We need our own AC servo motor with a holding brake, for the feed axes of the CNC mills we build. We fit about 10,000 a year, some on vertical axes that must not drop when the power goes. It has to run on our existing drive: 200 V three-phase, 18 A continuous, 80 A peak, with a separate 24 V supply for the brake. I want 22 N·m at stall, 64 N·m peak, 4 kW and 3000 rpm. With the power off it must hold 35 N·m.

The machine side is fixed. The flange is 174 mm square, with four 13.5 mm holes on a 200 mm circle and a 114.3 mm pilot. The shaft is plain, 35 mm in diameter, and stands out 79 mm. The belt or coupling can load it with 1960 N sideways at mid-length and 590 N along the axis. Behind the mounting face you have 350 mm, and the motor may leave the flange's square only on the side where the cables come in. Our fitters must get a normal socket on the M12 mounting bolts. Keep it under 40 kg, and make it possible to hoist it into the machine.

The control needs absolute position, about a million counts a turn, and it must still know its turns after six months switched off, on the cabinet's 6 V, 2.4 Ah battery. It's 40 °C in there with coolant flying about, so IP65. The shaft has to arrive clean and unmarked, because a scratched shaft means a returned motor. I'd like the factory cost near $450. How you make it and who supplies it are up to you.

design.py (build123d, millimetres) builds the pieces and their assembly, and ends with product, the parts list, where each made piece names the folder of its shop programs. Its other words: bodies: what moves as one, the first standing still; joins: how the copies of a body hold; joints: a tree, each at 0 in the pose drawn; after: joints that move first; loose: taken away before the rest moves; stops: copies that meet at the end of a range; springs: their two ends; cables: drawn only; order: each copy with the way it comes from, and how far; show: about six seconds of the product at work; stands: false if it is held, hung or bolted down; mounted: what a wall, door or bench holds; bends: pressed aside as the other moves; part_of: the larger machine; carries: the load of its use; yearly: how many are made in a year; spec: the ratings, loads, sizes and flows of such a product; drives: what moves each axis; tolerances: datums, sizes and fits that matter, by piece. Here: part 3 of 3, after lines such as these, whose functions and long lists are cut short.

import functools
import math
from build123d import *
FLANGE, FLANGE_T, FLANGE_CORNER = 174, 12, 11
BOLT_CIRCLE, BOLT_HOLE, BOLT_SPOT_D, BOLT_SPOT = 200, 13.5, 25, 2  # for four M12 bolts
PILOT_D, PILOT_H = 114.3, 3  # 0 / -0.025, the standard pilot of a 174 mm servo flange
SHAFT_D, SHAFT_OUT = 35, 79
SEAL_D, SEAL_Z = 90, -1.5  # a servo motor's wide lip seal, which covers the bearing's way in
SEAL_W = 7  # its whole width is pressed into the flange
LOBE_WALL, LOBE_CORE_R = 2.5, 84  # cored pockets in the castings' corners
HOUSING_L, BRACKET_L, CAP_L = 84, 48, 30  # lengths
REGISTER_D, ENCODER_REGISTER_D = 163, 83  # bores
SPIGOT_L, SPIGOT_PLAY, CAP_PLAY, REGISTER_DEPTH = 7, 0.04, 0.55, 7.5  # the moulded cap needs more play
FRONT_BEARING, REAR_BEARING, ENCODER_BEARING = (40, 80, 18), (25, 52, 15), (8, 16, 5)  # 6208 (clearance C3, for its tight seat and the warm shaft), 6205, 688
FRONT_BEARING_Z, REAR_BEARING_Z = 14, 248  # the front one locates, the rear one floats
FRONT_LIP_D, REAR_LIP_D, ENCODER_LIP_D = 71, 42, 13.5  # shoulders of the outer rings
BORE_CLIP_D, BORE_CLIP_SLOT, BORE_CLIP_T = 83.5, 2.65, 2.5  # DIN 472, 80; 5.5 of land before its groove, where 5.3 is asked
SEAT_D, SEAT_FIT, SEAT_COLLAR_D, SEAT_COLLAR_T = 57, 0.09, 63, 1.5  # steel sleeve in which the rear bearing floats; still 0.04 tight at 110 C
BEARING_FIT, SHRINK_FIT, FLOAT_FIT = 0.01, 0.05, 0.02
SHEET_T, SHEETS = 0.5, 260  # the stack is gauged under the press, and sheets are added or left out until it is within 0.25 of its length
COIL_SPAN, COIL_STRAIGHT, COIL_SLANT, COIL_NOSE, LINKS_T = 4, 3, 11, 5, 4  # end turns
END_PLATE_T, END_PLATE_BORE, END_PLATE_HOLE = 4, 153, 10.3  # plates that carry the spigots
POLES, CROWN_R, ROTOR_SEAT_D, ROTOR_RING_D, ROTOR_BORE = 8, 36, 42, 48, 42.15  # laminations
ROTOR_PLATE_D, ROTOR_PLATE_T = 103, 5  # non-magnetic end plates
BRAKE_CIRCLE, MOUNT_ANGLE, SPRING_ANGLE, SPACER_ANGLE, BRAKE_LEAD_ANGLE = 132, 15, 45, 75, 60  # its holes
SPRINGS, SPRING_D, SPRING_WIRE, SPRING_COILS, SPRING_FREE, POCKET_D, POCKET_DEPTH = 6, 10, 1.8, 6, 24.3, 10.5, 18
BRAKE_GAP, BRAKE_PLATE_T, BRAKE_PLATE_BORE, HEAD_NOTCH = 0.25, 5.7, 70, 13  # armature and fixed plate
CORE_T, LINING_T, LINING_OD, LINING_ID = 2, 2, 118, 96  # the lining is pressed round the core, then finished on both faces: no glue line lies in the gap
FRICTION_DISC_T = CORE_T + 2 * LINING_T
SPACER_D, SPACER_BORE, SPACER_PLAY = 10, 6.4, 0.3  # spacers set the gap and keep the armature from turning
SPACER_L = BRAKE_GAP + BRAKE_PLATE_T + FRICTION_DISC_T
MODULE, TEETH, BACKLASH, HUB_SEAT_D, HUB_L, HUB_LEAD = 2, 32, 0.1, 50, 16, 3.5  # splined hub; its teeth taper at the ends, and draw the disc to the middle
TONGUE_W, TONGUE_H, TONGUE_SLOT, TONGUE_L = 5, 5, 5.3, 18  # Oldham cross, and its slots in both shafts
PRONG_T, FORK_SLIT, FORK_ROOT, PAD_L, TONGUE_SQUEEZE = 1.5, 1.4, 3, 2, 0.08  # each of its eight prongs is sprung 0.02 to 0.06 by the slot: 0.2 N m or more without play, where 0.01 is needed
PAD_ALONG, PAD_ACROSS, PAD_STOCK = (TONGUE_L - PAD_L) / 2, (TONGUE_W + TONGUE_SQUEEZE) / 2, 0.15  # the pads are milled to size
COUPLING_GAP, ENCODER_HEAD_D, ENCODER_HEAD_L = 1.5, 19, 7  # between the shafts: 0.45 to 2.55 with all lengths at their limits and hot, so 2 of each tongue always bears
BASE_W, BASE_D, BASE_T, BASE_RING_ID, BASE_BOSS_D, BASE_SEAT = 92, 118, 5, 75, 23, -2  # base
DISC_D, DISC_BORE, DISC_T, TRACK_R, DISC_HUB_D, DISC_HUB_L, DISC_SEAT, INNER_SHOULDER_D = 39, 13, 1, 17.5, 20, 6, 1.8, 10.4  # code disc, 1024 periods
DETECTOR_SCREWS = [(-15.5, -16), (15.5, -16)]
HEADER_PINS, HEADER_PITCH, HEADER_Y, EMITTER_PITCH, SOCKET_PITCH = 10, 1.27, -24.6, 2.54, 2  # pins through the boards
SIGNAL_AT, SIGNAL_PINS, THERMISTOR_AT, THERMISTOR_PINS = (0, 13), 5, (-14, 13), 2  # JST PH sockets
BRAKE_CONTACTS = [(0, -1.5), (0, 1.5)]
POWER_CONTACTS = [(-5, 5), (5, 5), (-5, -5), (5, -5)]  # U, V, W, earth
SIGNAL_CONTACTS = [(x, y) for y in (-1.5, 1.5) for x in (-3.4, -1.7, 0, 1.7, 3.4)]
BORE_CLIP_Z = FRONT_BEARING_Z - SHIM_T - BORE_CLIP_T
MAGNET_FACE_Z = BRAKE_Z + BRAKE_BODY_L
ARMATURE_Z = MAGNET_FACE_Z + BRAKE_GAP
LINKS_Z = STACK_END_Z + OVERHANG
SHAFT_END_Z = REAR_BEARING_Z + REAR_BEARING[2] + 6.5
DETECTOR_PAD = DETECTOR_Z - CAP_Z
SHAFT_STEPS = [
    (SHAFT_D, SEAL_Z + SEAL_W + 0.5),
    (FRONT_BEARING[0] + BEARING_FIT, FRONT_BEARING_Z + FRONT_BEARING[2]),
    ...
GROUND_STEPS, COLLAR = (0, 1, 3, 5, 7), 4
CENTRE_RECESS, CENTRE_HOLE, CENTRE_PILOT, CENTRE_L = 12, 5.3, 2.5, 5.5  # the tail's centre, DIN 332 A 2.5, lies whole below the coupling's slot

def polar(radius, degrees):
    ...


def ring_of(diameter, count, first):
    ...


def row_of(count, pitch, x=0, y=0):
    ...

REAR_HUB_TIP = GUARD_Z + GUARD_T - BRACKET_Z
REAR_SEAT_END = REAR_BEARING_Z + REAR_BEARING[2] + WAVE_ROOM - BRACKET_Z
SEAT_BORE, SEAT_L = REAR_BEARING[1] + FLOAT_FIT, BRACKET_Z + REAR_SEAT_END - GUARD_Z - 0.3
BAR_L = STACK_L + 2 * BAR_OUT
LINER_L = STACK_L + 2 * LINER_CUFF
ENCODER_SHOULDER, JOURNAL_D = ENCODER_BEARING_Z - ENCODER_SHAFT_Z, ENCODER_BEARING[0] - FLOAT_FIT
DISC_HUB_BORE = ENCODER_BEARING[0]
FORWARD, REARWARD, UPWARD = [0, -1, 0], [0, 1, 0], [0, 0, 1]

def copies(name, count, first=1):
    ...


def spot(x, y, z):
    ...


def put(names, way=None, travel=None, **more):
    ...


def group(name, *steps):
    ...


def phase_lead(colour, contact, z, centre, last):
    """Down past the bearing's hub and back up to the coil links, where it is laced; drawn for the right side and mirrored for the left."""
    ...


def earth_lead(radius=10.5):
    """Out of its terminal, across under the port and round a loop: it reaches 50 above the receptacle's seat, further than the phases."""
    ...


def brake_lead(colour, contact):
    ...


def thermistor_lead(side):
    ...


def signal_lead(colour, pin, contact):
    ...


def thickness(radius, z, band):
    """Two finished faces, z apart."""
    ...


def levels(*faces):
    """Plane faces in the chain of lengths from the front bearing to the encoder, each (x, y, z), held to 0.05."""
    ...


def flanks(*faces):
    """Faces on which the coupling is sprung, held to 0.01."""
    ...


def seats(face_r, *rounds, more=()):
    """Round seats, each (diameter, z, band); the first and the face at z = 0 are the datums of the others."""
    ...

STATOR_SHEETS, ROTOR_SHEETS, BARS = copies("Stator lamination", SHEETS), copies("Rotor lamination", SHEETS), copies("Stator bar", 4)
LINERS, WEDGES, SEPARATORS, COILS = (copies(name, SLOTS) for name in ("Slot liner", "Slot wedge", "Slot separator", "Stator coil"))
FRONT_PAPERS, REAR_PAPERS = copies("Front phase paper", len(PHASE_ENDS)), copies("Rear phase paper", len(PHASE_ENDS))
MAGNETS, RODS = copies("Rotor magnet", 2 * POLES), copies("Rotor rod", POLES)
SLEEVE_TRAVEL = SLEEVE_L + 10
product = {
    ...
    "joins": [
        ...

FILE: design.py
        *[[plate, "Shaft-1", "press"] for plate in copies("Rotor end plate", 2)], ["Brake hub-1", "Shaft-1", "press"], ["Bearing sleeve-1", "Rear bracket-1", "press"],  # shrink fits
        *[[sheet, "Shaft-1", "glue"] for sheet in ROTOR_SHEETS],
        *[[magnet, ROTOR_SHEETS[SHEETS // 4 + k // POLES * SHEETS // 2], "glue"] for k, magnet in enumerate(MAGNETS)],  # bonded to all the sheets beside it
        *[[rod, "Rotor end plate-2", "stake"] for rod in RODS],
        ["Front bearing inner ring-1", "Shaft-1", "press"], ["Rear bearing inner ring-1", "Shaft-1", "press"],
        ["Shaft seal-1", "Front flange-1", "press"], ["Housing dowel-1", "Front flange-1", "press"],
        ["Sensor lead bush-1", "Rear bracket-1", "glue"], ["Sensor lead bush-2", "Encoder base-1", "glue"], ["Brake lead bush-1", "Brake magnet body-1", "glue"],
        ["Brake coil-1", "Brake potting-1", "glue"], ["Brake coil washer-1", "Brake potting-1", "glue"], ["Brake potting-1", "Brake magnet body-1", "glue"],
        ["Brake lining-1", "Brake disc-1", "overmould"],
        ["Encoder coupling-1", "Encoder shaft-1", "clamp"], ["Encoder coupling-1", "Shaft-1", "clamp"],  # its prongs spring against the slots' flanks, and still slide on them
        *[[ring, "Encoder shaft-1", "glue"] for ring in copies("Encoder bearing inner ring", 2)],  # retaining compound
        *[[ring, "Encoder base-1", "glue"] for ring in copies("Encoder bearing outer ring", 2)],  # cured last, with a weight on the second ring for preload
        ["Disc hub-1", "Encoder shaft-1", "glue"], ["Code disc-1", "Disc hub-1", "glue"],
        ["Board header-1", "Detector board-1", "solder"],
        *[[part, "Encoder board-1", "solder"] for part in ("Board header-1", "Emitter-1", "Signal socket-1", "Thermistor socket-1")],
        ["Signal plug-1", "Signal socket-1", "press"], ["Thermistor plug-1", "Thermistor socket-1", "press"],  # held by their contacts and friction locks, and pulled by hand
    ],
    "joints": [
        {"name": "shaft", "type": "hinge", "on": "frame", "moves": "rotor", "at": spot(0, 0, 0), "axis": REARWARD, "after": {"brake release": BRAKE_GAP}},
        {"name": "brake release", "type": "slide", "on": "frame", "moves": "armature", "at": spot(0, 0, ARMATURE_Z), "axis": FORWARD, "range": [0, BRAKE_GAP]},  # the coil pulls, the springs push back
        {"name": "sleeve", "type": "slide", "on": "rotor", "moves": "sleeve", "at": spot(0, 0, -SHAFT_OUT), "axis": FORWARD, "range": [0, SLEEVE_TRAVEL], "loose": True},
    ],
    "stops": [{"joint": "brake release", "at": 0, "between": ["Brake armature-1", "Brake lining-1"]},
              {"joint": "brake release", "at": BRAKE_GAP, "between": ["Brake armature-1", "Brake magnet body-1"]}],
    "bends": [["Shipping sleeve-1", "Shaft-1"]],
    "springs": [{"copy": name, "from": ["frame", spot(*xy, MAGNET_FACE_Z - POCKET_DEPTH)], "to": ["armature", spot(*xy, ARMATURE_Z)]}
                for name, xy in zip(copies("Brake spring", SPRINGS), ring_of(BRAKE_CIRCLE, SPRINGS, SPRING_ANGLE))],
    "drives": [{"joint": "shaft", "by": ["Stator coil-1", "Rotor magnet-1"], "rated": 22, "peak": 64, "speed": 18000, "brake": True}],

    # Rails, all from the servo drive in its own cabinet, which also cuts them on an emergency stop:
    #   three phases, 200 V, 18 A lasting, 80 A peak: power receptacle, three leads of 4 mm2, coil links (star), 36 coils; its fourth pin earths the rear bracket
    #   24 V, 1.2 A: brake receptacle, two leads of 0.5 mm2, brake coil; relay and varistor are in the cabinet
    #   5 V, 0.1 A, and one RS-485 pair: encoder receptacle, five leads, encoder board; a switch there feeds the emitter and, by the header, the detector board
    #   6 V from the backup battery, by the same leads: held off while the 5 V stand; without them it gives 0.25 mA, for over a year from 2.4 Ah
    #   3.3 V from that board's regulator: its controller and line driver, and from a pin of the controller the winding's thermistor (two leads)
    "cables": [
        *[phase_lead(colour, contact, LINKS_Z + LINKS_T + 2, (39, 38), 30) for colour, contact in zip(("red", "white"), POWER_CONTACTS)],
        phase_lead("black", POWER_CONTACTS[2], LINKS_Z + LINKS_T + 6, (48, 27), 30), earth_lead(),
        *[brake_lead("blue", contact) for contact in BRAKE_CONTACTS],
        *[thermistor_lead(side) for side in (-1, 1)],
        *[signal_lead(*wire) for wire in zip(("red", "black", "orange", "yellow", "blue"), row_of(SIGNAL_PINS, SOCKET_PITCH, *SIGNAL_AT), SIGNAL_CONTACTS[SIGNAL_PINS - 1::-1])],
    ],
    "order": [
        put(STATOR_SHEETS[0]), *[put(sheet, REARWARD, 2) for sheet in STATOR_SHEETS[1:]],
        put(BARS, REARWARD, BAR_L + 5),
        put("Stator end plate-1", FORWARD, 15), put("Stator end plate-2", REARWARD, 15),
        put(LINERS, REARWARD, LINER_L + 15), put(SEPARATORS, REARWARD, LINER_L + 20), put(WEDGES, REARWARD, LINER_L + 15),
        put("Layer band-1", FORWARD, 20), put("Layer band-2", REARWARD, 20), put(COILS, in_place="wound"), put(FRONT_PAPERS + REAR_PAPERS, in_place="tied"),
        put("Coil links-1", in_place="tied"), put("Thermistor-1", REARWARD, 10),
        put(copies("Body O-ring", 3, 2), in_place="opened"),  # all O-rings are greased
        group("rear end", put("Rear bracket-1"), put("Earth terminal-1", FORWARD, 45), put("Earth screw-1", FORWARD, 50), put("Sensor lead bush-1", FORWARD, 45),
              put("Lead guard-1", FORWARD, 20), put("Bearing sleeve-1", FORWARD, 40), put("Wave washer-1", FORWARD, 40)),
        put("@rear end", REARWARD, 40), put(copies("Rear screw", 4), REARWARD, 60),  # the leads, their contacts crimped and their plug on, are led out through the port and the bush first
        put("Power receptacle gasket-1", UPWARD, 10), put("Power receptacle-1", UPWARD, 20), put(copies("Power receptacle screw", 4), UPWARD, 30),
        # Plates and sheets are stacked on a mandrel with eight guide pins, which the rods push out; the pack is riveted under the press, before anything is tight on the shaft
        group("rotor pack", put("Rotor end plate-1"), *[put(sheet, REARWARD, 2) for sheet in ROTOR_SHEETS],
              put(MAGNETS[:POLES], REARWARD, 135), put(MAGNETS[POLES:], REARWARD, 70), put("Rotor end plate-2", REARWARD, 10), put(RODS, FORWARD, 150)),
        # The pack goes on as one, at 200 C, which the heat-curing epoxy on its magnets and sheets must bear; the rotor is then magnetised, and balanced by drilling its end plates, which is left off
        group("rotor", put("Shaft-1"), put("@rotor pack", REARWARD, 180), put("Brake hub-1", FORWARD, 160),
              put(["Rear bearing inner ring-1", "Rear bearing outer ring-1"], REARWARD, 25)),  # once the rotor is cold and balanced: pressed on its inner ring, with the anvil under the shaft's tip
        # A setting plug holds the disc in the middle while the plate is screwed down; each brake is then run in, and must hold 35 N m
        group("brake", put("Brake magnet body-1"), put("Brake coil washer-1", REARWARD, 25), put("Brake coil-1", REARWARD, 25),
              put("Brake lead bush-1", [round(v, 5) for v in (-polar(1, BRAKE_LEAD_ANGLE)[0], 0, polar(1, BRAKE_LEAD_ANGLE)[1])], 20), put("Brake potting-1", in_place="poured"),
              put(copies("Brake spring", SPRINGS), REARWARD, 25), put(copies("Brake spacer", 3), REARWARD, 15), put("Brake armature-1", REARWARD, 20),
              group("friction disc", put("Brake disc-1"), put("Brake lining-1", REARWARD, 10)),  # in the mould
              put("@friction disc", REARWARD, 15), put("Brake fixed plate-1", REARWARD, 15), put(copies("Brake plate screw", 3), REARWARD, 40)),
        group("flange", put("Front flange-1"), put("Housing dowel-1", REARWARD, 30), put("Body O-ring-1", in_place="opened"), put("@brake", REARWARD, 20), put(copies("Brake mounting screw", 3), REARWARD, 60)),
        group("front end", put("@rotor"),  # tip up, on a split anvil under the shaft's shoulder behind the pack; the rear bearing hangs free below it
              put("@flange", FORWARD, 165),  # lowered onto four sprung posts at its mounting holes, with hub and disc in view and the brake's leads free for a supply
              put(["Front bearing inner ring-1", "Front bearing outer ring-1"], FORWARD, 115),  # pressed on both rings: the anvil backs the shaft, the posts the flange
              put("Bearing shim-1", FORWARD, 95), put(["Bore circlip-1", "Shaft circlip-1"], FORWARD, 95), put("Shaft seal-1", FORWARD, 90),
              put("Brake housing-1", REARWARD, 265),  # the brake's leads are led through its port as it comes
              put("Brake receptacle gasket-1", UPWARD, 10), put("Brake receptacle-1", UPWARD, 20), put(copies("Brake receptacle screw", 4), UPWARD, 30)),
        put("@front end", FORWARD, 200), put(copies("Front screw", 4), FORWARD, 115),  # between centres against the magnets' pull, the rear one reaching in through the bracket
        group("detector", put("Detector board-1"), put("Board header-1", REARWARD, 5)),
        group("board", put("Encoder board-1"), put("Emitter-1", FORWARD, 6), put(["Signal socket-1", "Thermistor socket-1"], REARWARD, 6)),
        group("encoder", put("Encoder base-1"), put("Sensor lead bush-2", REARWARD, 16),
              *[put([f"Encoder bearing inner ring-{k}", f"Encoder bearing outer ring-{k}"], REARWARD, 16) for k in (1, 2)],
              put("Encoder shaft-1", FORWARD, 25), put("@detector", REARWARD, 12), put("Disc hub-1", REARWARD, 15),
              put("Code disc-1", REARWARD, 15),  # turned on its own bearings under a camera, and nudged until its ring runs true to 0.002; then UV light sets the glue
              put(copies("Detector screw", 2), REARWARD, 12),  # tightened once the sensor's marks, seen through the glass, lie on the tracks
              put("Dust ring-1", REARWARD, 20), put("@board", REARWARD, 12),
              put(copies("Board screw", 3), REARWARD, 25), put(copies("Encoder O-ring", 2), in_place="opened")),  # what error is left is measured against a master and stored
        put("Encoder coupling-1", REARWARD, 20), put("@encoder", REARWARD, 20), put(copies("Encoder screw", 4), REARWARD, 35),
        put(["Signal plug-1", "Thermistor plug-1"], REARWARD, 10),  # then the rotor is locked by current, and its angle is stored in the encoder
        group("cap", put("Encoder cap-1"), put("Encoder receptacle gasket-1", UPWARD, 5), put("Encoder receptacle-1", UPWARD, 15), put(copies("Encoder receptacle screw", 4), UPWARD, 20)),
        put("@cap", REARWARD, 35), put(copies("Cap screw", 4), REARWARD, 35),
        put("Shipping sleeve-1", FORWARD, SLEEVE_TRAVEL),  # over the rust-preventing grease, in which it sticks
    ],
    "show": [{"move": {"sleeve": SLEEVE_TRAVEL}, "seconds": 1}, {"move": {"brake release": BRAKE_GAP}, "seconds": 0.4}, {"move": {"shaft": 1440}, "seconds": 2.6, "steady": True},
             {"move": {"shaft": 1080}, "seconds": 1.5}, {"move": {"brake release": 0}, "seconds": 0.4}],
    "tolerances": {
        "Front flange": {"general": "ISO 2768-mK", "datums": [[FLANGE / 2 - 10, 0, 0], [PILOT_D / 2, 0, -PILOT_H / 2]],
                         "features": [{"at": [PILOT_D / 2, 0, -PILOT_H / 2], "size": [-0.025, 0], "ra": 1.6},
                                      {"at": [FRONT_BEARING[1] / 2, 0, FRONT_BEARING_Z + 5], "size": "JS7", "position": 0.02, "ra": 0.8},
                                      {"at": [SEAL_D / 2, 0, SEAL_Z + SEAL_W / 2], "size": "H8", "position": 0.05},
                                      {"at": [(REGISTER_D - SPIGOT_PLAY) / 2, 0, FLANGE_T + 1], "size": "js7", "position": 0.05},
                                      *levels((LOBE_CORE_R, 0, FLANGE_T), (FRONT_LIP_D / 2 + 2, 0, FRONT_BEARING_Z + FRONT_BEARING[2]), (BORE_CLIP_D / 2 - 1, 0, BORE_CLIP_Z))]},
        "Shaft": {"general": "ISO 2768-mK",
                  "datums": [[SHAFT_STEPS[2][0] / 2 - 1.5, 0, SHAFT_STEPS[1][1]], [SHAFT_STEPS[1][0] / 2, 0, FRONT_BEARING_Z + 5]],
                  "features": [*[{"at": [SHAFT_STEPS[k][0] / 2, 0, SHAFT_STEPS[k][1] - 4], "size": size, "position": 0.02, "ra": 0.4}
                                 for k, size in zip(GROUND_STEPS, ([0, 0.01], "js5", [0, 0.011], [0, 0.011], "js5"))],
                               *[{"at": [0, r, z], "place": 0.1} for r, z in ((REAR_BEARING[0] / 2 + 2, REAR_BEARING_Z), (CENTRE_RECESS / 2 + 2, SHAFT_END_Z))],
                               *flanks(*[(PAD_ALONG, side * TONGUE_W / 2, SHAFT_END_Z - 2) for side in (-1, 1)])]},
        "Brake housing": seats(LOBE_CORE_R, (REGISTER_D, 4, "H7"), (REGISTER_D, HOUSING_L - 4, "H7"), more=levels((LOBE_CORE_R, 0, HOUSING_L))),
        "Stator end plate": seats(LOBE_CORE_R, (REGISTER_D - SPIGOT_PLAY, END_PLATE_T + 1, "js7"), more=levels((LOBE_CORE_R, 0, END_PLATE_T))),
        "Rear bracket": seats(LOBE_CORE_R, (REGISTER_D, 4, "H7"), (SEAT_D, REAR_HUB_TIP + 8, "JS6"), (ENCODER_REGISTER_D, BRACKET_L - 4, "H7"),
                              more=levels((BASE_W / 2, 0, BRACKET_L), (REAR_LIP_D / 2 + 3, 0, REAR_SEAT_END))),
        "Bearing sleeve": seats(SEAT_COLLAR_D / 2 - 1, (SEAT_D + SEAT_FIT, SEAT_L / 2, "js6"), (SEAT_BORE, SEAT_L / 2, "JS6")),
        "Encoder base": seats(BASE_W / 2 - 2, (ENCODER_REGISTER_D - SPIGOT_PLAY, -1, "js7"), (ENCODER_BEARING[1] + FLOAT_FIT, 3, "JS7"),
                              more=levels((ENCODER_LIP_D / 2 + 0.6, 0, BASE_SEAT), (DETECTOR_SCREWS[1][0] + 2, DETECTOR_SCREWS[1][1], BASE_T + DETECTOR_PAD))),
        "Encoder shaft": seats(ENCODER_HEAD_D / 2 - 3, (JOURNAL_D, ENCODER_SHOULDER + 5, "js6"),
                               more=levels((INNER_SHOULDER_D / 2 - 0.6, 0, ENCODER_SHOULDER)) + flanks(*[(side * TONGUE_W / 2, PAD_ALONG, 2) for side in (-1, 1)])),
        "Encoder coupling": {"general": "ISO 2768-mK", "datums": [[TONGUE_L / 4 + 1, FORK_SLIT, 0]],
                             "features": flanks(*[face for across in (-PAD_ACROSS, PAD_ACROSS) for face in ((PAD_ALONG, across, -2), (across, PAD_ALONG, 2))])},
        "Disc hub": seats(INNER_SHOULDER_D / 2 - 0.6, (DISC_HUB_BORE, DISC_HUB_L / 2, "H7"), more=[{"at": [DISC_HUB_D / 2 - 2, 0, DISC_SEAT], "place": 0.02}]),
        "Rotor end plate": seats(ROTOR_SEAT_D / 2 + 2, (ROTOR_SEAT_D, ROTOR_PLATE_T / 2, "H6")), "Brake hub": seats(HUB_SEAT_D / 2 + 2, (HUB_SEAT_D, HUB_L / 2, "H6")),
        "Brake spacer": thickness((SPACER_D + SPACER_BORE) / 4, SPACER_L, 0.01), "Brake armature": thickness(LINING_ID / 2, BRAKE_PLATE_T, 0.01),
        "Brake lining": thickness((LINING_ID + LINING_OD) / 4, FRICTION_DISC_T, 0.02),
    },
    "carries": [{"on": ["Shaft-1"], "newtons": 1960}],
    "spec": {"grams": 35000, "size": [180, 400, None],
             "mates": [["Front flange-1", f"PCD {BOLT_CIRCLE}"]], "volts": 200, "watts": 4000, "ip": 65, "rpm": 3000,
             "loads": [{"on": "Shaft-1", "newtons": 1960, "way": [0, 0, -1], "at": spot(0, 0, -SHAFT_OUT / 2)}, {"on": "Shaft-1", "newtons": 590, "way": REARWARD, "at": spot(0, 0, -SHAFT_OUT)},
                       {"joint": "shaft", "newton_metres": 64}]},
}
